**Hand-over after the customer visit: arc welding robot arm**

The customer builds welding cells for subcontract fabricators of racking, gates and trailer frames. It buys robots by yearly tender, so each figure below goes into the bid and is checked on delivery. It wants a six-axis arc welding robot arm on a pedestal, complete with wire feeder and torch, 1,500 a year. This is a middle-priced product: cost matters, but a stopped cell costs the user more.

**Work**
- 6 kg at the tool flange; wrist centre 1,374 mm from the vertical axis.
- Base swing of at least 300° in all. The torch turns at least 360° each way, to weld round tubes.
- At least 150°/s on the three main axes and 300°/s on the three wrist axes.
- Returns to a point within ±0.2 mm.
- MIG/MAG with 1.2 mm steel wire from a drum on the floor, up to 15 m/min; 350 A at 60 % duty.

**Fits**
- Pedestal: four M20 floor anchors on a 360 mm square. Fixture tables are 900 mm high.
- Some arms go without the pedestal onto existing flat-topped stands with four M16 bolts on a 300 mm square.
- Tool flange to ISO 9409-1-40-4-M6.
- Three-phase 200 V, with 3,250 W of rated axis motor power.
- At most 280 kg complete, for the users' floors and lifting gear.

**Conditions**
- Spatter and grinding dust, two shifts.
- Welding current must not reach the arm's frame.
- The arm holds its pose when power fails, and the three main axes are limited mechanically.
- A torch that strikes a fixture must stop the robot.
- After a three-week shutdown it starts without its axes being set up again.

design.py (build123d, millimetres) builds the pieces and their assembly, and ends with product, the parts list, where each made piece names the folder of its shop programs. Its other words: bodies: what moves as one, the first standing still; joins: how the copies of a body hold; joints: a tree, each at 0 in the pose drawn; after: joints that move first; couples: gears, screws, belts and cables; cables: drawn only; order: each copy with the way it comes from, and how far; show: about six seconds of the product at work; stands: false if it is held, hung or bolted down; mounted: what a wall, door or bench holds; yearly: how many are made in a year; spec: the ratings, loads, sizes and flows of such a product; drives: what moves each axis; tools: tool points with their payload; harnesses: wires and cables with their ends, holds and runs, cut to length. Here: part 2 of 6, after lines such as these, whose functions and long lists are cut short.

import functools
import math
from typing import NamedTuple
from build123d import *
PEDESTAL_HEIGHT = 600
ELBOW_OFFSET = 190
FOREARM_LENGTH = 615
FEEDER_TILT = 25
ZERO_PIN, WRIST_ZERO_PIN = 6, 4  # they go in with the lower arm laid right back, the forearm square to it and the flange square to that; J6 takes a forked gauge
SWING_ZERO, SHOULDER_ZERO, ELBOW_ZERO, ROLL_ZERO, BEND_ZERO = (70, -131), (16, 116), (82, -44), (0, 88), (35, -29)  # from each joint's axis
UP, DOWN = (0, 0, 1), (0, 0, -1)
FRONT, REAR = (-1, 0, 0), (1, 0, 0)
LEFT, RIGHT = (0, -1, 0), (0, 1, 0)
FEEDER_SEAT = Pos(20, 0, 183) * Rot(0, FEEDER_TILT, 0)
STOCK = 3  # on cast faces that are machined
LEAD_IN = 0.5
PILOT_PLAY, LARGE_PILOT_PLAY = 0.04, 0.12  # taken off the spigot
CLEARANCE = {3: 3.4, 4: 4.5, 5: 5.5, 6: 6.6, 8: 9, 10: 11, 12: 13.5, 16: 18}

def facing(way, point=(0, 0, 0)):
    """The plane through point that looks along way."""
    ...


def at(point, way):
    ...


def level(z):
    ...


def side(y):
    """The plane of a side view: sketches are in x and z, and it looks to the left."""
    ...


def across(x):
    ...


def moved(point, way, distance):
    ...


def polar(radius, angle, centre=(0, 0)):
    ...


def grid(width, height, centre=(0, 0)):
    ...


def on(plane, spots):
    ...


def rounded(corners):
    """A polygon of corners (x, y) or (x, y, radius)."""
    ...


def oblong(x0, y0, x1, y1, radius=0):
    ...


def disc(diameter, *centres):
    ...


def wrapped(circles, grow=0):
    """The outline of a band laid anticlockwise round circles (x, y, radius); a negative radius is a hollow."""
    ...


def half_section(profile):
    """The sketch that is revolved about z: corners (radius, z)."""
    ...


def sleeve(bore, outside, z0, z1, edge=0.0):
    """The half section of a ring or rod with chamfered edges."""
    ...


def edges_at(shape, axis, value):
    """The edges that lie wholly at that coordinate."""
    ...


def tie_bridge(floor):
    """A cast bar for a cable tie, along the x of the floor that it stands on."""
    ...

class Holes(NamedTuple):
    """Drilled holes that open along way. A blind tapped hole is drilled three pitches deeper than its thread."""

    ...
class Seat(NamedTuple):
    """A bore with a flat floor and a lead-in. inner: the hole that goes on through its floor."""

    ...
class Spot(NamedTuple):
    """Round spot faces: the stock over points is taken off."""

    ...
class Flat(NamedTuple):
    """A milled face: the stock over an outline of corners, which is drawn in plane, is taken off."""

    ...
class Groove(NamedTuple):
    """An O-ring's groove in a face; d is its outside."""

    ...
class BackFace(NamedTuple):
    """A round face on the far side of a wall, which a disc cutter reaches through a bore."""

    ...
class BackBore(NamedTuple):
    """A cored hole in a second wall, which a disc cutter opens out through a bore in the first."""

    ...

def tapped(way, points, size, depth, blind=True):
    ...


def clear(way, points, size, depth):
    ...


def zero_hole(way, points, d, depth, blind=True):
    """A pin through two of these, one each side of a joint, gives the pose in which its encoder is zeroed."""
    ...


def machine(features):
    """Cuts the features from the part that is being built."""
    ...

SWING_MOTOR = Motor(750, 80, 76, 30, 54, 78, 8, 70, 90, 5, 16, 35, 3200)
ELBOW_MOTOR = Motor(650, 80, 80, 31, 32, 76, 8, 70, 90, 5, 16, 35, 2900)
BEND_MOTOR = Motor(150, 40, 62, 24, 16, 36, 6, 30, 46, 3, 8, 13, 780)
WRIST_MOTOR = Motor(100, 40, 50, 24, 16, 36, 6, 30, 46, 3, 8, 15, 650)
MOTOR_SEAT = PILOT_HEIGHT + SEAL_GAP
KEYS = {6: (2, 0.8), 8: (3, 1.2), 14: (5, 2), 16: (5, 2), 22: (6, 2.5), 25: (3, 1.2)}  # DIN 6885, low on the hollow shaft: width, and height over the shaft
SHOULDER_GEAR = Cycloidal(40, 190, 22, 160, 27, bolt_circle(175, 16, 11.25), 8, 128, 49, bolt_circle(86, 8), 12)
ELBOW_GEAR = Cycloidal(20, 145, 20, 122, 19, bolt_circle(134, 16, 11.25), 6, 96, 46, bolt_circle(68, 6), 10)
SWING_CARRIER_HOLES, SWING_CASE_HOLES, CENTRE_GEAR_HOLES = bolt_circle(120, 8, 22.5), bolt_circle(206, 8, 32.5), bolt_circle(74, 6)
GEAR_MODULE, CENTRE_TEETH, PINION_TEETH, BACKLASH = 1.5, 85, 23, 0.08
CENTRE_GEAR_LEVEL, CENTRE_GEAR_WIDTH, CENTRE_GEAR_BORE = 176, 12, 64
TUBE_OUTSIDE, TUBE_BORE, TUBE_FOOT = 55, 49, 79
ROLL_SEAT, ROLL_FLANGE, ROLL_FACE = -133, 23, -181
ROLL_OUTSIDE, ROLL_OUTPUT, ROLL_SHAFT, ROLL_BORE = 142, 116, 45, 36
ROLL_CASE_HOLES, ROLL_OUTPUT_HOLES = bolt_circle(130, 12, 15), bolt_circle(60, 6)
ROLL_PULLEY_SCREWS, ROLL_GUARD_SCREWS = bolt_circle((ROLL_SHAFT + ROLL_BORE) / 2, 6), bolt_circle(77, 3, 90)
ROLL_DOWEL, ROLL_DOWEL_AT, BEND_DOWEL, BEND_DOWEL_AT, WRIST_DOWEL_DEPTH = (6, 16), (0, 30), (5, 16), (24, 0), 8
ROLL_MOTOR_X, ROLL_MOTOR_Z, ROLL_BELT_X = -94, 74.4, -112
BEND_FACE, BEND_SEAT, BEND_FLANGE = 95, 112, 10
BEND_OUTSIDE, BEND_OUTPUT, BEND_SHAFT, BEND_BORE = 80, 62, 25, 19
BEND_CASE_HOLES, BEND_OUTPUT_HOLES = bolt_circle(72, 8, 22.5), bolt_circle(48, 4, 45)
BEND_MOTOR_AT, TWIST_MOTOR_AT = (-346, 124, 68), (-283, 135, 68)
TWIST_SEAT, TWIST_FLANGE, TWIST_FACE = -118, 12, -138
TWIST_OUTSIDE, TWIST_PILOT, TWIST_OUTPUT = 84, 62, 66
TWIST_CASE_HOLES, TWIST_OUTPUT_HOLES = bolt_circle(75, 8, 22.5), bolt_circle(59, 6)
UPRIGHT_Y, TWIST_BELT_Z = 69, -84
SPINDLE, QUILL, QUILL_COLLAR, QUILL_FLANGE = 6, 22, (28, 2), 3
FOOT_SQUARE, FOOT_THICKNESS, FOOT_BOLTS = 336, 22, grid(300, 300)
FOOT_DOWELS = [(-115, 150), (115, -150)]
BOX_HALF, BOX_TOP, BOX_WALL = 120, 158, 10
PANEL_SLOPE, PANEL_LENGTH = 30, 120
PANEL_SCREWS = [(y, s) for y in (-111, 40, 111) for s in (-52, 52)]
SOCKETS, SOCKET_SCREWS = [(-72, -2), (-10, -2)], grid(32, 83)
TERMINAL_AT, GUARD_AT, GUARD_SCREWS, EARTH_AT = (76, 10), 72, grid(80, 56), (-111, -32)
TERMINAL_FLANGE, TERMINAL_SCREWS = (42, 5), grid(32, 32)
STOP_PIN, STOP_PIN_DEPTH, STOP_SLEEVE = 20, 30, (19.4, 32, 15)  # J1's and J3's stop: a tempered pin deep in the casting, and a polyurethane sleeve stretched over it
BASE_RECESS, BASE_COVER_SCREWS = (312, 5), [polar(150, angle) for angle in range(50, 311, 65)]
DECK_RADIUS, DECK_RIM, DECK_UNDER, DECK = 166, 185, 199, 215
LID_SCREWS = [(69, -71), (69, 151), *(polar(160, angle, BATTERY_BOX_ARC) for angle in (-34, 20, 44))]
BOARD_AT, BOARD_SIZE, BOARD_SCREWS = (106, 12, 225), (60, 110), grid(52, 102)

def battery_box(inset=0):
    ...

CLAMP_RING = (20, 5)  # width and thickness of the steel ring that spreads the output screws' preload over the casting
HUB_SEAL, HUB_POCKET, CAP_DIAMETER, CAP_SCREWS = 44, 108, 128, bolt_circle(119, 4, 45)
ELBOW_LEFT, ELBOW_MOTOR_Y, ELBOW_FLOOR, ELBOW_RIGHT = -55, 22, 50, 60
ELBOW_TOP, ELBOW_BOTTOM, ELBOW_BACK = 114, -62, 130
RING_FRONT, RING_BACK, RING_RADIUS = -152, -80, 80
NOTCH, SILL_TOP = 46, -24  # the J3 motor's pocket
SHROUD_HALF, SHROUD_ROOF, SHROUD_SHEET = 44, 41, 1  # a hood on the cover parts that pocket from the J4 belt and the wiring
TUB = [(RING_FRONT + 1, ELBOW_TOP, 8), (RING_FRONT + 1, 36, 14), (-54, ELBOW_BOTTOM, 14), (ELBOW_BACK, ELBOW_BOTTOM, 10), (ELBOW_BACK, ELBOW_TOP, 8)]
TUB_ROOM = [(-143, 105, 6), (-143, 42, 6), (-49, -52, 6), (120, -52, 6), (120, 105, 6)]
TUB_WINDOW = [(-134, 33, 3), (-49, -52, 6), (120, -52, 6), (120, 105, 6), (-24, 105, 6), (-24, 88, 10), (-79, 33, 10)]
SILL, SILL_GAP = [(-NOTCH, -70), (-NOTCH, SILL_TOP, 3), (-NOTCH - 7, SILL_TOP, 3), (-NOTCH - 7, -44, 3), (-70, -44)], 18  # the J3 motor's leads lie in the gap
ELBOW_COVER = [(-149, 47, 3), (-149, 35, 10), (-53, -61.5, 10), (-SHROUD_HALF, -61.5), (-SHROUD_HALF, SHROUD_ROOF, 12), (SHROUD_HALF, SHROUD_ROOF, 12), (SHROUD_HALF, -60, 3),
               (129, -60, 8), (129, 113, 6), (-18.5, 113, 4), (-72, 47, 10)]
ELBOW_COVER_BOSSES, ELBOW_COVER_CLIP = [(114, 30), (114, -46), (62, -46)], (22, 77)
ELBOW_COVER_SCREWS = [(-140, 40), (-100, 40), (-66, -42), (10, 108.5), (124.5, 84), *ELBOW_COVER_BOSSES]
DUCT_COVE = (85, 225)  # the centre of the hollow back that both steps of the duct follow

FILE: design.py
DUCT = [(-110, 180, 26), (-88, 122, 29), (-66, 78, 6), (-28, 116, 6), (*DUCT_COVE, -150), (-78, 195, 11)]
DUCT_FOOT = [(-118, 182, 28), (-108, 118, 34), (-70, 76, 7), (-28, 116, 6), (*DUCT_COVE, -150), (-78, 197, 12)]  # it spreads into the ring and the tub
DUCT_WEB = [(-70, 100), (22, 100), (22, 113), (-18, 119, 50), (-54, 144), (-70, 144)]  # the tub's wall sweeps up into the cove
DUCT_POCKET, DUCT_POCKET_FLOOR = [(-114, 168, 10), (-87, 124, 19), (-58, 134, 8), (-78, 175, 8)], -76
DUCT_ROOM = [(-104, 167, 13), (-86, 124, 17), (-66, 98, 10)]
DUCT_BAY, DUCT_NOOK = [(-86, 124, 16), (-55, 126, 8), (-66, 141, 7)], [(-68, 122, 8), (-62, 99, 8), (-39, 115, 6), (-55, 126, 7)]  # cored beside it and behind a screw, to keep the walls even
DUCT_PORTS = [((-93, 164), 20, 48), (DUCT_ROOM[-1][:2], 19, 30)]  # place, diameter and length; the upper one opens behind the guard of the J4 pulley
DUCT_FACE, DUCT_SCREWS = -98, [(-100, 193), (-49, 110)]
DUCT_BRIDGE, TUB_BRIDGE = Plane((-88, -52, 131), (-1, 0, 2), LEFT), Plane((-112, -8, 11), RIGHT, (1, 0, 1))
ROLL_AXIS = (0, ELBOW_OFFSET)
ZERO_LUG, ZERO_LUG_OUTLINE = 14, [(*ROLL_ZERO, 6), (0, RING_RADIUS - 4, 12)]  # on top of the ring, and of the forearm's drum
ROLL_COVER_DIAMETER, ROLL_COVER_SCREWS = 118, [polar(63, angle) for angle in range(-18, 199, 36)]
ELBOW_GLANDS_AT = on(side(ELBOW_RIGHT), [(-125, 88.5), (-125, 47)])  # the arm's harness, and the welding lead
ELBOW_LUGS, ELBOW_LUG_RADII, ELBOW_LUG_FACE = [(108.5, 123), (163, 182.5)], (81, 110), 79  # between these angles; they meet the J3 stop 1.5 degrees beyond its range
# The foot of the J4 motor's plate reaches through a window to a slide on a milled pad, whose slots tension the belt
ROLL_PLATE_THICKNESS, ROLL_PLATE_FOOT, ROLL_SLIDE_THICKNESS, ROLL_SLIDE_TRAVEL = 10, (34, 30), 6, 6
ROLL_SLIDE_FACE = facing(RIGHT, (ROLL_MOTOR_X - ROLL_PLATE_THICKNESS + ROLL_PLATE_FOOT[0] / 2, ELBOW_RIGHT, ROLL_MOTOR_Z + ROLL_PLATE_FOOT[1] / 2))
ROLL_SLIDE_SCREWS, ROLL_FOOT_SCREWS = [(0, -30), (0, 30)], grid(24, 18)
ELBOW_BACK_SCREWS = on(across(ELBOW_BACK - 2), [(-37, 75), (-40, 32), (-20, 22), (-2, -8), (36, -8)])  # for a user's cable brackets
FEEDER_FOOT_SCREWS = grid(44, 60, (84, 2))
FEEDER_SOCKET_AT, FEEDER_SOCKET_SCREWS = (ELBOW_BACK - 2, -8, 50), grid(24, 24)
LEAD_GLAND_AT = (ELBOW_BACK - 2, 28, 82)
ELBOW_MOTOR_FACE, ELBOW_CASE_FACE = facing(LEFT, (0, ELBOW_MOTOR_Y, 0)), facing(RIGHT, (0, ELBOW_RIGHT, 0))
ROLL_CASE_FACE = facing(FRONT, (ROLL_SEAT, *ROLL_AXIS))
ELBOW_SEAT_FLOOR = ELBOW_RIGHT - ELBOW_GEAR.spigot - 1
ELBOW_DRAIN_AT = (0, ELBOW_SEAT_FLOOR, -52)
ELBOW_CLAMP_HOLES = tapped(RIGHT, on(side(ELBOW_RIGHT - 2), [(104, -24), (100, 10), (100, 55), (104, 90), (46, 92), (-12, 92)]), 8, 8, blind=False)  # they hold the casting for machining, and are plugged

ELBOW_CUTS = [
    Flat(RIGHT, ROLL_SLIDE_FACE, oblong(-26, -45, 24, 48, 11)),
    Flat(RIGHT, ROLL_SLIDE_FACE.offset(ELBOW_FLOOR - 1 - ELBOW_RIGHT), oblong(-18, -20.5, 18, 20.5, 4.5), ELBOW_RIGHT - ELBOW_FLOOR + 1),
    Spot(RIGHT, [(0, ELBOW_RIGHT, 0)], 156, inner=110),
    Spot(RIGHT, ELBOW_GLANDS_AT, 42),
    Seat(RIGHT, (0, ELBOW_RIGHT, 0), ELBOW_GEAR.pilot, ELBOW_GEAR.spigot + 1, inner=50),
    Seat(RIGHT, (0, ELBOW_SEAT_FLOOR, 0), 50, 14, inner=50, lead=0),
    tapped(RIGHT, on(ELBOW_CASE_FACE, ELBOW_GEAR.case_holes), 6, 17),
    tapped(RIGHT, [ELBOW_DRAIN_AT], 8, 8, blind=False),
    zero_hole(RIGHT, on(side(ELBOW_RIGHT - 2), [ELBOW_ZERO]), ZERO_PIN, 8),
    tapped(RIGHT, ELBOW_GLANDS_AT, 32, ELBOW_RIGHT - ELBOW_FLOOR, blind=False),
    tapped(RIGHT, on(ROLL_SLIDE_FACE, ROLL_SLIDE_SCREWS), 6, 14),
    Flat(LEFT, side(ELBOW_LEFT), [(-170, 52, 11), (-170, -80, 11), (145, -80, 11), (145, 130, 11), (-18, 130, 11), (-18, 116), (-71, 52)]),
    Flat(LEFT, ELBOW_MOTOR_FACE, oblong(-45, -45, 45, 45, 11)),
    Seat(LEFT, (0, ELBOW_MOTOR_Y, 0), ELBOW_MOTOR.pilot, MOTOR_SEAT, inner=50),
    tapped(LEFT, on(ELBOW_MOTOR_FACE, ELBOW_MOTOR.holes), 5, 10),
    tapped(LEFT, on(side(ELBOW_LEFT), ELBOW_COVER_SCREWS), 4, 10),
    Flat(LEFT, side(DUCT_FACE), oblong(-145, 60, -15, 212, 11)),
    tapped(LEFT, on(side(DUCT_FACE), DUCT_SCREWS), 4, 10),
    Spot(FRONT, [(RING_FRONT, *ROLL_AXIS)], 2 * RING_RADIUS + 4, inner=130),
    Seat(FRONT, (RING_FRONT, *ROLL_AXIS), ROLL_OUTSIDE, ROLL_SEAT - RING_FRONT, inner=92),
    Seat(FRONT, (ROLL_SEAT, *ROLL_AXIS), 92, 13, inner=92, lead=0),
    tapped(FRONT, on(ROLL_CASE_FACE, ROLL_CASE_HOLES), 5, 8.5),
    zero_hole(FRONT, [(RING_FRONT + 1, ROLL_ZERO[0], ELBOW_OFFSET + ROLL_ZERO[1])], WRIST_ZERO_PIN, ZERO_LUG, blind=False),
    tapped(REAR, on(facing(REAR, (RING_BACK, *ROLL_AXIS)), ROLL_COVER_SCREWS), 4, 10),
    tapped(REAR, ELBOW_BACK_SCREWS, 4, 10),
    tapped(REAR, [LEAD_GLAND_AT], 32, 8, blind=False),
    Holes(REAR, [FEEDER_SOCKET_AT], 20, 8),
    tapped(REAR, on(facing(REAR, FEEDER_SOCKET_AT), FEEDER_SOCKET_SCREWS), 3, 8, blind=False),
    Flat(UP, level(ELBOW_TOP - 2), oblong(38, -75, 145, 75, 11)),
    tapped(UP, on(level(ELBOW_TOP - 2), FEEDER_FOOT_SCREWS), 6, 7, blind=False),
]


def roll_cover_outline(grow=0):
    with BuildSketch() as outline:
        Circle(ROLL_COVER_DIAMETER / 2 + grow)
        with Locations(*ROLL_COVER_SCREWS):
            Circle(7 + grow)
    return outline.sketch


@functools.cache
def elbow_casting():
    with BuildPart() as ring:
        revolve(half_section([(0, RING_FRONT - STOCK), (RING_RADIUS, RING_FRONT - STOCK), (RING_RADIUS, -116, 40), (62, RING_BACK, 3), (0, RING_BACK)]))
        extrude(level(RING_BACK) * disc(15, *ROLL_COVER_SCREWS), -40)
    with BuildPart() as part:
        extrude(side(ELBOW_LEFT - STOCK) * rounded(TUB), ELBOW_LEFT - STOCK - ELBOW_RIGHT + 2, taper=1)
        fillet(edges_at(part, Axis.Y, ELBOW_RIGHT - 2), 4)
        add(at((0, *ROLL_AXIS), REAR) * ring.part)
        extrude(side(52) * rounded([(-147, 108), (-10, 108), (-10, 111), (-82, 116, 14), (-86, 165), (-147, 165)]), 104)  # the neck that blends ring and tub
        extrude(side(ELBOW_RIGHT + STOCK) * disc(152), ELBOW_RIGHT + STOCK - 32)
        extrude(side(ELBOW_RIGHT + STOCK) * disc(38, *(spot[::2] for spot in ELBOW_GLANDS_AT)), 8)
        extrude(ROLL_SLIDE_FACE.offset(STOCK) * rounded(oblong(-21, -41, 21, 42, 6)), -26)
        for angles in ELBOW_LUGS:
            corners = [(*polar(radius, angle), 2) for hand, angle in zip((1, -1), angles) for radius in ELBOW_LUG_RADII[::hand]]
            extrude(side(ELBOW_LUG_FACE) * rounded(corners), ELBOW_LUG_FACE - ELBOW_FLOOR)
        extrude(facing(REAR, (RING_FRONT + 1, *ROLL_AXIS)) * wrapped(ZERO_LUG_OUTLINE), ZERO_LUG, REAR)
        extrude(level(ELBOW_TOP - 6) * rounded(oblong(40, -52, 122, 52, 5)), 4 + STOCK)
        loft([side(-45) * wrapped(DUCT_FOOT), side(DUCT_FACE + 6) * wrapped(DUCT), side(DUCT_FACE - STOCK) * wrapped(DUCT)], ruled=True)
        extrude(side(-44) * rounded(DUCT_WEB), 10)
    return part.part


@functools.cache
def elbow_rooms():
    with BuildPart() as part:
        extrude(side(ELBOW_FLOOR) * rounded(TUB_ROOM), ELBOW_FLOOR + 47)
        extrude(side(-40) * rounded(TUB_WINDOW), 20)
        extrude(level(100) * rounded(oblong(-107, -33, 8, ELBOW_FLOOR, 3)), 7.5)  # the J4 motor rises into it to take its belt
        extrude(side(ELBOW_LEFT + 16) * disc(15, *ELBOW_COVER_BOSSES), 24, mode=Mode.SUBTRACT)
        extrude(side(ELBOW_FLOOR) * disc(20, ELBOW_ZERO), 8, mode=Mode.SUBTRACT)
        extrude(side(ELBOW_FLOOR) * rounded(oblong(NOTCH, -70, NOTCH + 10, 24, 4)), 120, mode=Mode.SUBTRACT)  # the front wall of the cable box
        for y, length in (0, 70), (ELBOW_FLOOR, ELBOW_FLOOR - SILL_GAP):
            extrude(side(y) * rounded(SILL), length, mode=Mode.SUBTRACT)
        extrude(side(32) * rounded(oblong(-NOTCH, -90, NOTCH, 0)), 92)
        extrude(side(ELBOW_RIGHT) * disc(152), ELBOW_RIGHT - 32, mode=Mode.SUBTRACT)
        extrude(side(ELBOW_FLOOR) * rounded(oblong(-30, 72, 30, 80)), 20)  # the J4 motor's plate passes over the boss
        extrude(side(ELBOW_RIGHT) * rounded(oblong(-40, -40, 40, 40, 10)), ELBOW_RIGHT - ELBOW_MOTOR_Y + STOCK, mode=Mode.SUBTRACT)
        extrude(across(ROLL_SEAT + 13) * disc(100, ROLL_AXIS), RING_BACK - ROLL_SEAT - 10)
        extrude(level(95) * rounded(oblong(ROLL_SEAT + 13, -37, -98, 37, 3)), 75)  # the belt's way
        extrude(side(-52) * (wrapped(DUCT_ROOM) + wrapped(DUCT_BAY)), 53)
        extrude(side(-52) * wrapped(DUCT_NOOK), 29)
        extrude(side(DUCT_POCKET_FLOOR) * wrapped(DUCT_POCKET), 28)
        for spot, d, length in DUCT_PORTS:
            extrude(side(-30) * disc(d, spot), length)
        extrude(facing(REAR, (RING_BACK, *ROLL_AXIS)) * roll_cover_outline(1), 50)
        for d, seats in (42, [FEEDER_SOCKET_AT, LEAD_GLAND_AT]), (10, ELBOW_BACK_SCREWS):
            extrude(across(ELBOW_BACK - 2) * disc(d, *(seat[1:] for seat in seats)), 4)
        add([tie_bridge(DUCT_BRIDGE), tie_bridge(TUB_BRIDGE)], mode=Mode.SUBTRACT)
    return part.part


def make_elbow_housing():
    with BuildPart() as part:
        add(elbow_casting())
        add(elbow_rooms(), mode=Mode.SUBTRACT)
        machine([*ELBOW_CUTS, ELBOW_CLAMP_HOLES])
    return part.part


# ---------------------------------------------------------------- forearm
DRUM_BACK, DRUM_FRONT = RING_FRONT - 2, -225
BEAM_LEFT, BEAM_FLOOR, BEAM_RIGHT, BEAM_WALL = 98, 104, 141, 9
WRIST_AXIS = (-FOREARM_LENGTH, 0)
BEAM = [(*WRIST_AXIS, 47), (-340, -308, -300), (-256, 10, 18), (-262, 77, 24), (-365, -99, 200)]
# The web from the drum to the beam, and the trough that is scooped from its left: x, then corners (y, z, radius)
WEB = [
    (-246, [(-6, -65, 4), (56, -62, 20), (130, -3, 10), (130, 96, 10), (17, 96, 10), (17, 36)]),
    (-310, [(29, -63, 4), (78, -60, 18), (130, -4, 10), (130, 97, 10), (14, 97, 10), (14, 36)]),
    (-378, [(61, -57, 4), (96, -55, 14), (130, -6, 10), (130, 96, 10), (18, 96, 10), (18, 36)]),
    (-446, [(86, -45, 4), (109, -44, 10), (130, -9, 9), (130, 82, 10), (60, 82, 10), (60, 36)]),
    (-508, [(102, -28, 3), (116, -27, 6), (130, -12, 8), (130, 67, 10), (101, 67, 10), (101, 36)]),
]
TROUGH = [
    (DRUM_FRONT + 2, [(-90, -59), (56, -54, 50), (56, 42, 14), (-90, 42)]),
    (-370, [(-90, -52), (84, -48, 26), (84, 40, 10), (-90, 40)]),
    (-514, [(-90, -24), (99, -18, 6), (99, 40, 6), (-90, 40)]),
]
# The shoulder in which the round drum swells into the web and the beam, in the same way
FLARE = [
    (-166, [(-72, -72, 70), (72, -72, 70), (72, 72, 70), (-72, 72, 70)]),
    (-196, [(-72, -75, 70), (82, -75, 70), (100, 82, 58), (-72, 82, 72)]),
    (-226, [(-52, -71, 56), (76, -71, 56), (152, 93, 30), (-52, 93, 72)]),
    (-256, [(6, -60, 12), (70, -60, 30), (170, 95, 14), (6, 95, 36)]),
    (-286, [(34, -52, 6), (66, -52, 14), (150, 90, 10), (22, 90, 12)]),
]
WEB_RIM = [(-214, -32, -57, 14), (-246, -6, -61, 14), (-310, 29, -59, 14), (-378, 61, -53, 13), (-446, 86, -41, 12), (-512, 106, -22, 9)]  # the bead on its free edge: x, y, z, diameter
WEB_RIB, WEB_RIB_THICKNESS = [(DRUM_FRONT + 4, 42, 16), (-360, 62, 4), (-500, 97, -12)], 8  # along the trough: x, and y and z of its crest
WEB_POCKETS = [[(-252, 73, 8), (-252, 150), (-326, 150), (-326, 87, 8)], [(-336, 89, 8), (-336, 150), (-470, 150), (-470, 106, 8)]]  # under the beam, with a rib between them
DRUM_PAD = [(44, (-221, -54, -158, 56, 14)), (90, (-214, -14, -158, 54, 8))]  # at its root and at its face
FOREARM_COVER_SCREWS = [(-570, 54), (-570, -36), (-430, 86.5), (-430, -14), (-315, 96.5), (-300, -3.5), (-242.5, 30)]
GUIDE_X, GUIDE_Z, GUIDE_SCREWS = -514, 18, (-18, 18)
PLATE_SCREWS, PLATE_THICKNESS = [(-11, -36), (11, -36)], 3
DRUM_OPENING, DRUM_FRONT_WALL, PAD_FACE = 75, 6, DRUM_PAD[1][0]
DRUM_WEB, DRUM_BORE, DRUM_SCREW_FACE = 10, 44, 73  # the wall that is screwed to the J4 output
BEAM_BRIDGE = facing(RIGHT, (-285, BEAM_FLOOR, 13))
BEND_BUFFER, BEND_BUFFER_AT = (20, 15), (-550.5, BEAM_LEFT + 1, 5.6)  # the wrist housing's flanks meet it beyond both ends of J5's range
ROLL_OUTPUT_FACE = facing(REAR, (ROLL_FACE, 0, 0))
BEND_CASE_FACE = facing(RIGHT, (-FOREARM_LENGTH, BEND_SEAT, 0))


def plate_screws(motor):
    return [(motor[0] + x, motor[1], motor[2] + z) for x, z in PLATE_SCREWS]


FOREARM_CUTS = [
    Flat(RIGHT, side(BEAM_RIGHT), [(-675, -60, 11), (-225, -22, 11), (-225, 115, 11), (-420, 115, 11), (-675, 55, 11)]),
    Seat(RIGHT, (-FOREARM_LENGTH, BEAM_RIGHT, 0), BEND_OUTSIDE, BEAM_RIGHT - BEND_SEAT, inner=BEND_OUTPUT + 2),
    Seat(RIGHT, (-FOREARM_LENGTH, BEND_SEAT, 0), BEND_OUTPUT + 2, BEND_SEAT - BEAM_LEFT, inner=BEND_OUTPUT + 2, lead=0),
    tapped(RIGHT, on(BEND_CASE_FACE, BEND_CASE_HOLES), 3, 8),
    *[Flat(RIGHT, side(y), oblong(x - 22, z - 50, x + 22, z - 22, 11)) for x, y, z in (BEND_MOTOR_AT, TWIST_MOTOR_AT)],
    tapped(RIGHT, plate_screws(BEND_MOTOR_AT) + plate_screws(TWIST_MOTOR_AT), 4, 10),
    tapped(RIGHT, on(side(BEAM_RIGHT), FOREARM_COVER_SCREWS), 4, 10),
    clear(RIGHT, [(GUIDE_X, BEAM_FLOOR, GUIDE_Z + z) for z in GUIDE_SCREWS], 4, BEAM_FLOOR - BEAM_LEFT),
    tapped(RIGHT, [moved(BEND_BUFFER_AT, RIGHT, 16)], 8, 16, blind=False),
    zero_hole(RIGHT, [(BEND_ZERO[0] - FOREARM_LENGTH, BEND_SEAT + STOCK, BEND_ZERO[1])], WRIST_ZERO_PIN, 16, blind=False),
    Spot(REAR, [(DRUM_BACK, 0, 0)], 2 * RING_RADIUS + 4, inner=134),
    Seat(REAR, (DRUM_BACK, 0, 0), ROLL_OUTSIDE + 4, DRUM_BACK - ROLL_FACE - 4, inner=ROLL_OUTPUT),
    Seat(REAR, (ROLL_FACE + 4, 0, 0), ROLL_OUTPUT, 4, inner=42),
    Seat(REAR, (ROLL_FACE, 0, 0), 50, 2, inner=34, lead=0),
    Seat(REAR, (ROLL_FACE - 2, 0, 0), DRUM_BORE, DRUM_WEB, inner=DRUM_BORE),
    BackFace(REAR, (ROLL_FACE - DRUM_WEB, 0, 0), DRUM_SCREW_FACE, DRUM_BORE),
    BackBore(REAR, (DRUM_FRONT + DRUM_FRONT_WALL, 0, 0), DRUM_OPENING, DRUM_FRONT_WALL, DRUM_BORE),  # the seat of the drum's cap
    Holes(REAR, on(facing(FRONT, (ROLL_FACE, 0, 0)), [ROLL_DOWEL_AT]), ROLL_DOWEL[0], DRUM_WEB, "ream"),
    clear(REAR, on(ROLL_OUTPUT_FACE, ROLL_OUTPUT_HOLES), 6, DRUM_WEB),
    zero_hole(REAR, [(DRUM_BACK - 1, *ROLL_ZERO)], WRIST_ZERO_PIN, ZERO_LUG, blind=False),
    tapped(LEFT, on(side(-PAD_FACE), [(-202, 43), (-184, 29), (-173, 27), (-169, 43)]), 4, 8),  # for a user's cable bracket
]


@functools.cache
def forearm_casting():
    with BuildPart() as pockets:
        for corners in WEB_POCKETS:
            extrude(level(0) * rounded(corners), -80)
        extrude(side(160) * wrapped(BEAM, 6), 100, mode=Mode.SUBTRACT)
    with BuildPart() as web:
        loft([across(x) * rounded(corners) for x, corners in WEB])
        loft([across(x) * rounded(corners) for x, corners in FLARE])
        split(bisect_by=side(BEAM_RIGHT - 5))
        loft([across(x) * rounded(corners) for x, corners in TROUGH], mode=Mode.SUBTRACT)
        add(pockets.part, mode=Mode.SUBTRACT)
        loft([across(x) * disc(d, (y, z)) for x, y, z, d in WEB_RIM])
        half = WEB_RIB_THICKNESS / 2
        loft([across(x) * rounded([(y, z - half, 3), (y + 26, z - half - 2), (y + 26, z + half + 2), (y, z + half, 3)]) for x, y, z in WEB_RIB])
    with BuildPart() as drum:
        for hand in 1, -1:
            loft([side(hand * y) * rounded(oblong(*outline)) for y, outline in DRUM_PAD], ruled=True)
        fillet(edges_at(drum, Axis.Y, -PAD_FACE) + edges_at(drum, Axis.Y, PAD_FACE), 3)
        revolve(rounded([(DRUM_BACK + STOCK, 0), (DRUM_BACK + STOCK, RING_RADIUS), (-192, RING_RADIUS, 40), (DRUM_FRONT, 70, 8), (DRUM_FRONT, 0)]), Axis.X)
    with BuildPart() as part:
        loft([side(BEAM_RIGHT + STOCK) * wrapped(BEAM), side(BEAM_LEFT) * wrapped(BEAM, -1)], ruled=True)
        fillet(edges_at(part, Axis.Y, BEAM_LEFT), 4)
        add([web.part, drum.part])
        extrude(across(DRUM_BACK - 1) * wrapped(ZERO_LUG_OUTLINE), ZERO_LUG, FRONT)
        extrude(level(92) * rounded(oblong(-376, 34, -250, 74, 12)), 8, taper=20)  # the raised panel over the motors
    return part.part


@functools.cache
def forearm_rooms():
    with BuildPart() as part:
        extrude(side(BEAM_RIGHT + 10) * wrapped(BEAM, -BEAM_WALL), BEAM_RIGHT + 10 - BEAM_FLOOR)
        extrude(side(BEND_SEAT + STOCK) * disc(92, WRIST_AXIS), 20, mode=Mode.SUBTRACT)
        extrude(side(BEND_SEAT + STOCK) * wrapped([(BEND_ZERO[0] - FOREARM_LENGTH, BEND_ZERO[1], 10), (*BEND_BUFFER_AT[::2], 11), (*WRIST_AXIS, 30)]), 20, mode=Mode.SUBTRACT)
        extrude(side(BEAM_FLOOR + 1) * rounded(oblong(-368, 46, -248, 90, 4)), BEAM_FLOOR + 1 - 30)  # for the two wrist motors
        extrude(side(31) * disc(BEND_MOTOR.cap + 3, BEND_MOTOR_AT[::2]), 11)
        extrude(side(31) * rounded(oblong(BEND_MOTOR_AT[0], 52, -314, 72, 4)), 8)  # the longer J5 motor's encoder and its socket
        for x, y, z in BEND_MOTOR_AT, TWIST_MOTOR_AT:
            extrude(side(y + STOCK) * rounded(oblong(x - 18, z - 43, x + 18, z - 29, 6)), y + STOCK - BEAM_FLOOR, mode=Mode.SUBTRACT)
        extrude(side(BEAM_LEFT + 1) * disc(160, WRIST_AXIS), 3)  # the wrist passes this cast face with 2 mm
        extrude(across(DRUM_FRONT + DRUM_FRONT_WALL) * disc(126), ROLL_FACE - DRUM_WEB - DRUM_FRONT - DRUM_FRONT_WALL)
        extrude(across(ROLL_FACE - DRUM_WEB) * disc(DRUM_SCREW_FACE - 1), -2, mode=Mode.SUBTRACT)
        extrude(across(DRUM_FRONT - 3) * disc(DRUM_OPENING - 2 * STOCK), 10)
        extrude(level(4) * rounded([(-194, 40), (-194, 62, 20), (-252, 126), (-268, 110), (-218, 58, 10), (-218, 40)]), 20)  # the wires' way
        extrude(across(DRUM_FRONT + DRUM_FRONT_WALL) * rounded([(30, 4), (72, 4), (72, 24), (44, 44, 20), (30, 48)]), 16)  # its flared mouth
        add(tie_bridge(BEAM_BRIDGE), mode=Mode.SUBTRACT)
    return part.part


def make_forearm():
    with BuildPart() as part:
        add(forearm_casting())
        add(forearm_rooms(), mode=Mode.SUBTRACT)
        machine(FOREARM_CUTS)
    return part.part


COVER_FLANGE, COVER_TOP, COVER_WALL = 5, BEAM_RIGHT + 22, 4
COVER_CROWN = [(*WRIST_AXIS, 36), (-283, 56, 33), (-366, 55, 33)]
FOREARM_COVER_CUTS = [
    Flat(LEFT, side(BEAM_RIGHT), FOREARM_CUTS[0].corners),
    clear(LEFT, on(side(BEAM_RIGHT), FOREARM_COVER_SCREWS), 4, COVER_FLANGE),
]


@functools.cache
def forearm_cover_casting():
    shelf = BEAM_RIGHT + COVER_FLANGE
    with BuildPart() as part:
        loft([side(shelf - 1) * wrapped(COVER_CROWN), side(COVER_TOP) * wrapped(COVER_CROWN, -1.5)], ruled=True)
        fillet(edges_at(part, Axis.Y, COVER_TOP), 7)
        loft([side(BEAM_RIGHT - STOCK) * wrapped(BEAM), side(shelf) * wrapped(BEAM, -0.4)], ruled=True)
    return part.part


@functools.cache
def forearm_cover_room():
    roof = COVER_TOP - COVER_WALL
    with BuildPart() as part:
        loft([side(BEAM_RIGHT - STOCK - 1) * wrapped(COVER_CROWN, -COVER_WALL), side(roof) * wrapped(COVER_CROWN, -COVER_WALL - 1.5)], ruled=True)
        fillet(edges_at(part, Axis.Y, roof), 3)
    return part.part


def make_forearm_cover():
    with BuildPart() as part:
        add(forearm_cover_casting())
        add(forearm_cover_room(), mode=Mode.SUBTRACT)
        machine(FOREARM_COVER_CUTS)
    return part.part


# ---------------------------------------------------------------- wrist
WRIST_LEFT, WRIST_WALL, WRIST_RIGHT = 44, 85, 97
WRIST_LINK = [(0, 0, 42), (-28, -58, 12), (28, -58, 12)]  # its hub, whose flanks meet the J5 buffer
WRIST_CHEEK, WRIST_CHEEK_RIGHT = [(3, 0, 43), (-48, -56, 12), (22, -58, 12)], 81  # the link proper, which leans forward onto the barrel
BARREL, BARREL_TOP = 90, -58
BARREL_RIBS = [polar(BARREL / 2 - 4, angle) for angle in (22.5, 157.5, 202.5, 247.5, 292.5, 337.5)]
PULLEY_DRUM, PULLEY_DRUM_FOOT, PULLEY_BORE = 48, -106, 35
WRIST_COVER, WRIST_COVER_SCREWS = [(3, 0, 42), (-48, -46, 7), (29, -46, 7)], [(34, 20), (-15, 33), (-46, -45), (28, -45)]
UPRIGHT_SEAT, QUILL_SCREW_Z = -74, -44
# The mitre gears run in grease. An end cap under the cover, an O-ring at each quill and a lip seal on each spindle close their room
GEAR_ROOM, END_CAP_WIDTH, QUILL_SEAL_Z = 62, 7, 66
GEAR_PORTS = [(moved((WRIST_CHEEK[0][0], UPRIGHT_Y, 0), way, WRIST_CHEEK[0][2]), way) for way in (UP, REAR)]  # plugged: one takes the grease gun, the other lets the old grease out
# The last J6 belt goes on slack. Its idler, a 606 bearing, stands on the belt cover, whose slots let it slide 1.5 mm each way
IDLER, IDLER_AT, IDLER_ENTRY = (6, 17, 6), (-12.5, 50), (-18, 54)
BELT_CASE = [(0, 0, 30), (0, UPRIGHT_Y, PULLEY_DRUM / 2), (-21, 70, 12), (-21, 45, 14)]
BELT_COVER_SCREWS, BELT_COVER_THICKNESS = [(16.5, 52), (-23, 72)], 3
BEND_OUTPUT_FACE = facing(RIGHT, (0, BEND_FACE - QUILL_FLANGE, 0))

WRIST_CUTS = [
    Flat(RIGHT, side(WRIST_RIGHT), oblong(-52, -80, 52, 52, 11)),
    Seat(RIGHT, (0, WRIST_RIGHT, 0), BEND_OUTPUT, WRIST_RIGHT - BEND_FACE + QUILL_FLANGE),
    Seat(RIGHT, tuple(BEND_OUTPUT_FACE.origin), QUILL + 2, BEND_FACE - QUILL_FLANGE - WRIST_WALL + STOCK, inner=QUILL + 2, lead=0),
    clear(RIGHT, on(BEND_OUTPUT_FACE, BEND_OUTPUT_HOLES), 5, BEND_FACE - QUILL_FLANGE - WRIST_WALL),
    zero_hole(RIGHT, on(side(WRIST_RIGHT), [BEND_ZERO]), WRIST_ZERO_PIN, 8),
    Holes(RIGHT, on(BEND_OUTPUT_FACE, [BEND_DOWEL_AT]), BEND_DOWEL[0], BEND_FACE - QUILL_FLANGE - WRIST_WALL, "ream"),
    Groove(RIGHT, tuple(BEND_OUTPUT_FACE.origin), BEND_OUTPUT),
    *[tapped(way, [port], 8, math.hypot(port[0], port[2]) - GEAR_ROOM / 2 + 1, blind=False) for port, way in GEAR_PORTS],
    Seat(LEFT, (0, WRIST_LEFT, 0), GEAR_ROOM, WRIST_WALL - WRIST_LEFT, inner=QUILL + 2),
    Flat(LEFT, side(WRIST_LEFT), oblong(-76, -55, 60, 54, 11)),
    tapped(LEFT, on(side(WRIST_LEFT), WRIST_COVER_SCREWS), 3, 8),
    tapped(LEFT, [(0, WRIST_LEFT, QUILL_SCREW_Z)], 6, UPRIGHT_Y - QUILL / 2 - WRIST_LEFT, blind=False),
    zero_hole(LEFT, [(0, -BARREL / 2, TWIST_SEAT + 5)], WRIST_ZERO_PIN, 6),
    Flat(DOWN, level(PULLEY_DRUM_FOOT), [(45, 46, 11), (45, 110, 11), (-55, 110, 11), (-55, 10, 11), (-19, 46, 46)]),
    Spot(DOWN, [(0, 0, TWIST_SEAT)], BARREL + 4, inner=50),
    Seat(DOWN, (0, 0, TWIST_SEAT), TWIST_PILOT, 20, inner=TWIST_PILOT - 2 * STOCK),
    tapped(DOWN, on(level(TWIST_SEAT), TWIST_CASE_HOLES), 3, 10),
    Seat(DOWN, (0, UPRIGHT_Y, PULLEY_DRUM_FOOT), PULLEY_BORE, UPRIGHT_SEAT - PULLEY_DRUM_FOOT, lead=0),
    Seat(DOWN, (0, UPRIGHT_Y, UPRIGHT_SEAT), QUILL, 46, inner=QUILL),
    Seat(DOWN, (*IDLER_ENTRY, PULLEY_DRUM_FOOT), 21, 15, inner=21, lead=0),
    Seat(DOWN, (IDLER_AT[0] + 0.5, IDLER_AT[1] + 1.5, PULLEY_DRUM_FOOT), 13, 15, inner=13, lead=0),
    tapped(DOWN, on(level(PULLEY_DRUM_FOOT), BELT_COVER_SCREWS), 4, 9),
]


def belt_case_face(gap):
    with BuildSketch() as sketch:
        add(wrapped(BELT_CASE))
        Circle(BARREL / 2 + gap, mode=Mode.SUBTRACT)
        fillet(sketch.vertices().filter_by(lambda v: math.hypot(v.X, v.Y) < BARREL / 2 + gap + 0.01), 1.5)
    return sketch.sketch

@functools.cache
def wrist_casting():
    with BuildPart() as link:
        extrude(side(WRIST_CHEEK_RIGHT) * wrapped(WRIST_CHEEK), WRIST_CHEEK_RIGHT - WRIST_LEFT + STOCK)
        fillet(edges_at(link, Axis.Y, WRIST_CHEEK_RIGHT), 3)
        extrude(side(WRIST_RIGHT + STOCK) * wrapped(WRIST_LINK), WRIST_RIGHT + STOCK - WRIST_CHEEK_RIGHT + 5)
    with BuildPart() as belt_case:
        extrude(level(PULLEY_DRUM_FOOT) * wrapped(BELT_CASE), STOCK, DOWN)
        add(next(cut for cut in WRIST_CUTS if cut.way == DOWN).solids(), mode=Mode.INTERSECT)
        extrude(level(PULLEY_DRUM_FOOT) * wrapped(BELT_CASE), 42, UP)
    with BuildPart() as part:
        radius = BARREL / 2
        revolve(half_section([(0, TWIST_SEAT - STOCK), (radius, TWIST_SEAT - STOCK), (radius, -108), (radius - 2, -105), (radius - 2, BARREL_TOP - 3, 7), (20, BARREL_TOP), (0, BARREL_TOP)]))
        extrude(level(-110) * disc(7.6, *BARREL_RIBS), 34)
        add([link.part, belt_case.part])
    return part.part


@functools.cache
def wrist_rooms():
    with BuildPart() as part:
        bore = TWIST_PILOT / 2 - STOCK
        revolve(half_section([(0, -130), (bore, -130), (bore, -66, 5), (0, -66)]))
        extrude(level(TWIST_BELT_Z) * wrapped([(0, 0, 16), (0, UPRIGHT_Y, 16), (*IDLER_ENTRY, 11.5)]), 8, UP, both=True)  # the belt's way
    return part.part


def make_wrist_housing():
    with BuildPart() as part:
        add(wrist_casting())
        add(wrist_rooms(), mode=Mode.SUBTRACT)
        machine(WRIST_CUTS)
    return part.part


# ---------------------------------------------------------------- small castings
DUCT_COVER_HEIGHT, DUCT_COVER_FLANGE = 22, 6
DUCT_CROWN = [(-104, 180, 21), (-82, 122, 23), (-66, 87, 6), (-42, 112, 6), (*DUCT_COVE, -163), (-89, 193, 8)]
DUCT_COVER_CUTS = [
    Flat(RIGHT, side(DUCT_FACE), oblong(-145, 60, -15, 212, 11)),
    clear(RIGHT, on(side(DUCT_FACE), DUCT_SCREWS), 4, DUCT_COVER_HEIGHT),
    *[Seat(LEFT, point, 8, 10, lead=0) for point in on(side(DUCT_FACE - DUCT_COVER_HEIGHT), DUCT_SCREWS)],
]


def duct_crown(foot, top):
    with BuildPart() as part:
        loft([side(foot) * wrapped(DUCT_CROWN, 0.8), side(top) * wrapped(DUCT_CROWN, -0.5)], ruled=True)
        fillet(edges_at(part, Axis.Y, top), 3)
    return part.part


@functools.cache
def duct_cover_casting():
    with BuildPart() as part:
        step, top = DUCT_FACE - DUCT_COVER_FLANGE, DUCT_FACE - DUCT_COVER_HEIGHT
        loft([side(DUCT_FACE + STOCK) * wrapped(DUCT, 0.1), side(step) * wrapped(DUCT, -0.3)], ruled=True)
        fillet(edges_at(part, Axis.Y, step), 2.5)
        add(duct_crown(step + 1, top))
    return part.part


def duct_cover_room():
    with BuildPart() as part:
        loft([side(DUCT_FACE + STOCK + 1) * wrapped(DUCT_ROOM), side(DUCT_FACE - DUCT_COVER_HEIGHT + 6) * wrapped(DUCT_ROOM, -2)], ruled=True)
    return part.part


def make_duct_cover():
    with BuildPart() as part:
        add(duct_cover_casting())
        add(duct_cover_room(), mode=Mode.SUBTRACT)
        machine(DUCT_COVER_CUTS)
    return part.part


GUIDE_RADIUS, GUIDE_BAR, GUIDE_FOOT = 47, 10, 44
GUIDE_CUTS = [Flat(RIGHT, side(GUIDE_FOOT), oblong(-20, -50, 20, 50, 11)), tapped(RIGHT, [(0, GUIDE_FOOT, z) for z in GUIDE_SCREWS], 4, 10, blind=False)]


@functools.cache
def guide_ring_casting():
    with BuildPart() as part:
        revolve(disc(GUIDE_BAR, (0, GUIDE_RADIUS)), Axis.X)
        extrude(across(0) * rounded([(GUIDE_FOOT - 10, -34), (GUIDE_FOOT + 8, -24), (GUIDE_FOOT + 8, 24), (GUIDE_FOOT - 10, 34)]), 6, both=True, taper=3)
        extrude(rounded([(0, GUIDE_FOOT + STOCK), (20, GUIDE_FOOT + 1), (20, 70), (-20, 70), (-20, GUIDE_FOOT + 1)]), 60, both=True, mode=Mode.SUBTRACT)
    return part.part


def make_guide_ring():
    with BuildPart() as part:
        add(guide_ring_casting())
        machine(GUIDE_CUTS)
    return part.part


# ---------------------------------------------------------------- pedestal
FOOT_PLATE, TOP_PLATE = (430, 20), (342, 24.6)  # square and thickness; the top is ground from 25 mm
COLUMN, COLUMN_WALL, COLUMN_CORNER = 250, 8, 16
COLUMN_LENGTH = PEDESTAL_HEIGHT - FOOT_PLATE[1] - TOP_PLATE[1]
ANCHORS = grid(360, 360)


def cut_plate(outline, thickness, *openings):
    with BuildPart() as part:
        extrude(outline, thickness)
        for opening in openings:
            extrude(opening, thickness, mode=Mode.SUBTRACT)
    return part.part


def square(width, height, radius, centre=(0, 0)):
    return rounded([(*corner, radius) for corner in grid(width, height, centre)])


def make_pedestal_foot():
    return cut_plate(square(FOOT_PLATE[0], FOOT_PLATE[0], 15), FOOT_PLATE[1], disc(22, *ANCHORS), disc(120))


def make_pedestal_column():
    inside = COLUMN - 2 * COLUMN_WALL
    return cut_plate(square(COLUMN, COLUMN, COLUMN_CORNER), COLUMN_LENGTH, square(inside, inside, COLUMN_CORNER - COLUMN_WALL))


TOP_PLATE_CUTS = [clear(UP, on(level(TOP_PLATE[1]), FOOT_BOLTS), 16, TOP_PLATE[1]), Holes(UP, on(level(TOP_PLATE[1]), FOOT_DOWELS), 10, 14, "ream", True, spare=0)]


def pedestal_top_blank(thickness):
    return cut_plate(square(TOP_PLATE[0], TOP_PLATE[0], 15), thickness, disc(220))  # the column is painted inside through it


def make_pedestal_top():
    with BuildPart() as part:
        add(pedestal_top_blank(TOP_PLATE[1]))
        machine(TOP_PLATE_CUTS)
    return part.part


# ---------------------------------------------------------------- flat sheet pieces
SHEET, PANEL_THICKNESS, BRACKET_SHEET = 2, 4, 4
GAS_OUTLET_AT = (72, 70)
FEEDER_SCREWS = [(-2, 44), (150, 44), (150, 10), (-2, -40)]
CHEEKS_Y, SHELF, FEEDER_INSULATION, BUSH_FLANGE, BUSH_HOLE = (-48, 48), 6, 3, 3, 9
PANEL_TAPS = [
    tapped(UP, [(y + u, s + v, PANEL_THICKNESS) for y, s in SOCKETS for u, v in SOCKET_SCREWS], 4, PANEL_THICKNESS, blind=False),
    tapped(UP, [(GUARD_AT + u, v, PANEL_THICKNESS) for u, v in GUARD_SCREWS], 4, PANEL_THICKNESS, blind=False),
    tapped(UP, on(facing(UP, (*TERMINAL_AT, PANEL_THICKNESS)), TERMINAL_SCREWS), 4, PANEL_THICKNESS, blind=False),
]
MOTOR_PLATE_TAPS = [tapped(UP, on(level(PLATE_THICKNESS), WRIST_MOTOR.holes), 3, PLATE_THICKNESS, blind=False)]
SHELF_TAPS = [tapped(UP, on(level(SHELF), FEEDER_SCREWS), 6, SHELF, blind=False)]


def drilled(blank, holes):
    with BuildPart() as part:
        add(blank)
        machine(holes)
    return part.part


def connector_plate_blank():
    windows = [square(35, 65, 3, spot) for spot in SOCKETS]  # panel cut-outs for size 10B bulkhead housings
    return cut_plate(square(2 * BOX_HALF - 2, PANEL_LENGTH, 4), PANEL_THICKNESS, disc(CLEARANCE[5], *PANEL_SCREWS, EARTH_AT), disc(20.5, TERMINAL_AT), *windows)


def make_connector_plate():
    return drilled(connector_plate_blank(), PANEL_TAPS)


def make_base_cover():
    return cut_plate(disc(BASE_RECESS[0] - 1), SHEET, disc(CLEARANCE[4], *BASE_COVER_SCREWS), disc(4))  # with a drain hole


def make_turret_lid():
    return cut_plate(battery_box(-1), SHEET, disc(CLEARANCE[4], *LID_SCREWS))


def make_hub_cap():
    return cut_plate(disc(CAP_DIAMETER), SHEET, disc(CLEARANCE[4], *CAP_SCREWS))


def clamp_ring(gear):
    circle, (width, thickness) = 2 * math.hypot(*gear.output_holes[0]), CLAMP_RING
    return cut_plate(disc(circle + width), thickness, disc(circle - width - 8), disc(CLEARANCE[gear.output_screw], *gear.output_holes))


def make_shoulder_clamp_ring():
    return clamp_ring(SHOULDER_GEAR)


def make_elbow_clamp_ring():
    return clamp_ring(ELBOW_GEAR)


def make_elbow_cover():
    return cut_plate(rounded(ELBOW_COVER), SHEET, disc(CLEARANCE[4], *ELBOW_COVER_SCREWS, ELBOW_COVER_CLIP), disc(12.5, GAS_OUTLET_AT))


def make_roll_cover():
    return cut_plate(roll_cover_outline(), SHEET, disc(CLEARANCE[4], *ROLL_COVER_SCREWS))


GUARD_HOLE = 28


def make_roll_guard():
    """It stands still between the J4 pulley and the wrist's wires, which pass a bush in its middle."""
    return cut_plate(disc(96), SHEET, disc(GUARD_HOLE), disc(CLEARANCE[3], *ROLL_GUARD_SCREWS))


def make_wrist_cover():
    return cut_plate(wrapped(WRIST_COVER), SHEET, disc(CLEARANCE[3], *WRIST_COVER_SCREWS))


def slots(screw, travel, centres, angle=0):
    with BuildSketch() as sketch:
        with Locations(*centres):
            SlotOverall(CLEARANCE[screw] + travel, CLEARANCE[screw], rotation=angle)
    return sketch.sketch


def make_belt_cover():
    return cut_plate(belt_case_face(1.2), BELT_COVER_THICKNESS, disc(CLEARANCE[4], IDLER_AT), slots(4, 3, BELT_COVER_SCREWS))


def motor_plate_blank():
    return cut_plate(rounded(oblong(-20.5, -42, 20.5, 20.5, 4)), PLATE_THICKNESS, disc(WRIST_MOTOR.pilot + 0.3), slots(4, 4, PLATE_SCREWS))


def make_motor_plate():
    return drilled(motor_plate_blank(), MOTOR_PLATE_TAPS)


def make_feeder_foot():
    return cut_plate(rounded(oblong(38, -54, 130, 53, 4)), BRACKET_SHEET, disc(CLEARANCE[6], *FEEDER_FOOT_SCREWS))


def make_feeder_cheek():
    floor = ELBOW_TOP - 2 + BRACKET_SHEET
    x0, _, z0 = (FEEDER_SEAT * Pos(0, 0, -SHELF - FEEDER_INSULATION)).position
    roof = lambda x: z0 - (x - x0) * math.tan(math.radians(FEEDER_TILT))
    window = rounded([(50, floor + 7, 3), (96, floor + 7, 2), (96, roof(96) - 8, 2), (50, roof(50) - 8, 3)])
    return cut_plate(rounded([(42, floor), (126, floor), (126, roof(126)), (42, roof(42))]), BRACKET_SHEET, window)


def feeder_shelf_blank():
    return cut_plate(rounded(oblong(-14, -57, 162, 53, 5)), SHELF, rounded(oblong(36, -38, 110, 41, 6)))


def make_feeder_shelf():
    return drilled(feeder_shelf_blank(), SHELF_TAPS)


FEEDER_INSULATOR = oblong(-20, -63, 168, 59, 8)  # it stands 6 mm beyond the earthed shelf all round
FEEDER_INSULATOR_HOLES = [Holes(UP, on(level(FEEDER_INSULATION), FEEDER_SCREWS), BUSH_HOLE, FEEDER_INSULATION)]


def make_feeder_insulator():
    return drilled(cut_plate(rounded(FEEDER_INSULATOR), FEEDER_INSULATION), FEEDER_INSULATOR_HOLES)


CELL_HOLDERS, HOLDER_PEGS = [(-3, 22), (17, 22)], [(6, -2.75), (-6, -49.25)]  # Keystone 2460


def make_backup_board():
    pegs = disc(2.6, *((x + u, y + v) for x, y in CELL_HOLDERS for u, v in HOLDER_PEGS))
    return cut_plate(square(*BOARD_SIZE, 0), 1.6, disc(3.2, *BOARD_SCREWS), pegs)


# ---------------------------------------------------------------- bent sheet pieces
class Strip(NamedTuple):
    """A strip of sheet that is bent along a path in x and z, the middle of its thickness. The inner radius is one thickness."""

    path: list
    width: float
    holes: list
    sheet: float = SHEET


def hat(half, height, brim):
    low, high = SHEET / 2, height - SHEET / 2
    return [(-half - brim, low), (-half, low), (-half, high), (half, high), (half, low), (half + brim, low)]


TERMINAL_GUARD = Strip(hat(29, 58, 17), 88, [clear(UP, on(level(SHEET), GUARD_SCREWS), 4, SHEET)])
FEEDER_GUARD_SCREWS, FEEDER_GUARD_TOP = [(6, -12), (6, 12)], (121, 0, -42)
FEEDER_GUARD = Strip([(0, SHEET / 2), (120, SHEET / 2), (120, -50)], 42, [clear(UP, on(level(SHEET), FEEDER_GUARD_SCREWS), 4, SHEET), clear(REAR, [FEEDER_GUARD_TOP], 4, SHEET)])
SHROUD_LEG, SHROUD_TOP = 2 * SHROUD_HALF + 1.5 * SHROUD_SHEET, SHROUD_ROOF + SHROUD_SHEET / 2
MOTOR_SHROUD = Strip([(SILL_TOP - 10, SHROUD_SHEET / 2), (SHROUD_TOP, SHROUD_SHEET / 2), (SHROUD_TOP, SHROUD_LEG), (14, SHROUD_LEG)], 86, [], SHROUD_SHEET)


def folded(strip):
    points = [Vector(point) for point in strip.path]
    normals = [(b - a).normalized().rotate(Axis.Z, 90) for a, b in zip(points, points[1:])]
    faces = {1: [], -1: []}
    for point, before, after in zip(points, [normals[0], *normals], [*normals, normals[-1]]):
        turn = round(before.cross(after).Z)
        for hand, corners in faces.items():
            corner = point + (before + after) * (hand * strip.sheet / 2 / (1 + before.dot(after)))
            corners.append((corner.X, corner.Y, abs(turn) * strip.sheet * (1 if turn == hand else 2)))
    with BuildPart() as part:
        extrude(side(strip.width / 2) * rounded(faces[1] + faces[-1][::-1]), strip.width)
        machine(strip.holes)
    return part.part


def make_terminal_guard():
    return folded(TERMINAL_GUARD)


def make_feeder_guard():
    return folded(FEEDER_GUARD)


def make_motor_shroud():
    return folded(MOTOR_SHROUD)


# ---------------------------------------------------------------- turned pieces
def turned(profile, holes=()):
    with BuildPart() as part:
        revolve(half_section(profile))
        machine(holes)
    return part.part


BEARING_PLAY, PRESS = 0.01, 0.04  # on the diameter
CABLE_TUBE = sleeve(TUBE_BORE, TUBE_OUTSIDE - PILOT_PLAY, 0, DECK - 2 - TUBE_FOOT, 1)
ROLL_TUBE = [(15, -16, 5), (21, -16), (21.8, -15.2), (21.8, 0), (24.9, 0), (24.9, 2), (16.5, 2), (16.5, 76.5), (16, 77), (15.4, 77), (15, 76.6)]  # its bell mouth leads the wires over the output's screws
# A cup in the bore of the J4 motor's plate covers that motor's pulley; the belt leaves by a window in its top
CUP_LENGTH, CUP_FLOOR, CUP_BORE = 23, 1.5, 46
PULLEY_CUP = [(0, 0), (24, 0), (24.98, 1), (24.98, CUP_LENGTH - LEAD_IN), (24.5, CUP_LENGTH), (CUP_BORE / 2, CUP_LENGTH), (CUP_BORE / 2, CUP_FLOOR), (0, CUP_FLOOR)]
CUP_WINDOW = Flat(REAR, across(2), oblong(-36, CUP_FLOOR, 36, 14.5, 4.5), 23)
PINION_WASHER = sleeve(CLEARANCE[6], 24, 0, 3, 0.3)
STOP_PIN_PROFILE = sleeve(0, STOP_PIN + PRESS, -STOP_PIN_DEPTH, STOP_SLEEVE[2], 1)


def make_cable_tube():
    return turned(CABLE_TUBE)


def make_roll_tube():
    return turned(ROLL_TUBE)


def make_pulley_cup():
    return turned(PULLEY_CUP, [CUP_WINDOW])


def make_stop_pin():
    return turned(STOP_PIN_PROFILE)


def make_pinion_washer():
    return turned(PINION_WASHER)


def tooth_gaps(teeth):
    """The gaps of a spur gear with 20 degree involute flanks; a tooth stands on +x."""
    pitch = GEAR_MODULE * teeth / 2
    base, root, over = pitch * math.cos(math.radians(20)), pitch - 1.25 * GEAR_MODULE, pitch + 1.2 * GEAR_MODULE
    involute = lambda radius: math.tan(angle := math.acos(min(base / radius, 1))) - angle
    half_gap = lambda radius: math.degrees(math.pi / 2 / teeth + BACKLASH / 2 / pitch - involute(pitch) + involute(radius))
    start = max(base, root + 0.3)
    with BuildSketch() as gap:
        with BuildLine():
            for hand in (1, -1):
                foot, *flank = [polar(radius, hand * half_gap(radius)) for radius in (root, start, (start + over) / 2, over)]
                Polyline((root, 0), foot, flank[0])
                ThreePointArc(*flank)
                Line(flank[-1], (over + 1, 0))
        make_face()
    return [gap.face().rotate(Axis.Z, (k + 0.5) * 360 / teeth) for k in range(teeth)]


CENTRE_GEAR = sleeve(CENTRE_GEAR_BORE, GEAR_MODULE * (CENTRE_TEETH + 2), 0, CENTRE_GEAR_WIDTH, LEAD_IN)
CENTRE_GEAR_DRILLING = [clear(UP, on(level(CENTRE_GEAR_WIDTH), CENTRE_GEAR_HOLES), 4, CENTRE_GEAR_WIDTH)]
PINION_FOOT, PINION_WIDTH, PINION_LENGTH, PINION_HUB = CENTRE_GEAR_LEVEL - 2, 16, 57, 28
PINION_TIP, PINION_BORE = GEAR_MODULE * (PINION_TEETH + 2) / 2, SWING_MOTOR.shaft / 2
PINION = [
    (PINION_BORE, 0.5), (PINION_BORE + 0.5, 0), (PINION_TIP - 1, 0), (PINION_TIP, 1), (PINION_TIP, PINION_WIDTH), (PINION_HUB / 2, PINION_WIDTH + 3),
    (PINION_HUB / 2, PINION_LENGTH - 0.5), (PINION_HUB / 2 - 0.5, PINION_LENGTH), (PINION_BORE + 0.5, PINION_LENGTH), (PINION_BORE, PINION_LENGTH - 0.5),
]
KEYWAY_ROOM = 0.3


def make_centre_gear():
    with BuildPart() as part:
        revolve(half_section(CENTRE_GEAR))
        extrude(tooth_gaps(CENTRE_TEETH), CENTRE_GEAR_WIDTH, UP, mode=Mode.SUBTRACT)
        machine(CENTRE_GEAR_DRILLING)
    return part.part


def keyway(shaft):
    width, height = KEYS[shaft]
    return rounded(oblong(0, -width / 2, shaft / 2 + height + KEYWAY_ROOM, width / 2))


def shaft_key(shaft, start, stop):
    """A round-ended key on the +x side of a shaft along z."""
    width, height = KEYS[shaft]
    with BuildPart() as part:
        with BuildSketch(across(shaft / 2 + height) * Pos(0, (start + stop) / 2)):
            SlotOverall(stop - start, width, rotation=90)
        extrude(amount=-min(width, 2.5 * height))
    return part.part


def make_swing_pinion():
    with BuildPart() as part:
        revolve(half_section(PINION))
        extrude(tooth_gaps(PINION_TEETH), PINION_WIDTH + 3, UP, mode=Mode.SUBTRACT)
        extrude(keyway(SWING_MOTOR.shaft), PINION_LENGTH, mode=Mode.SUBTRACT)
    return part.part
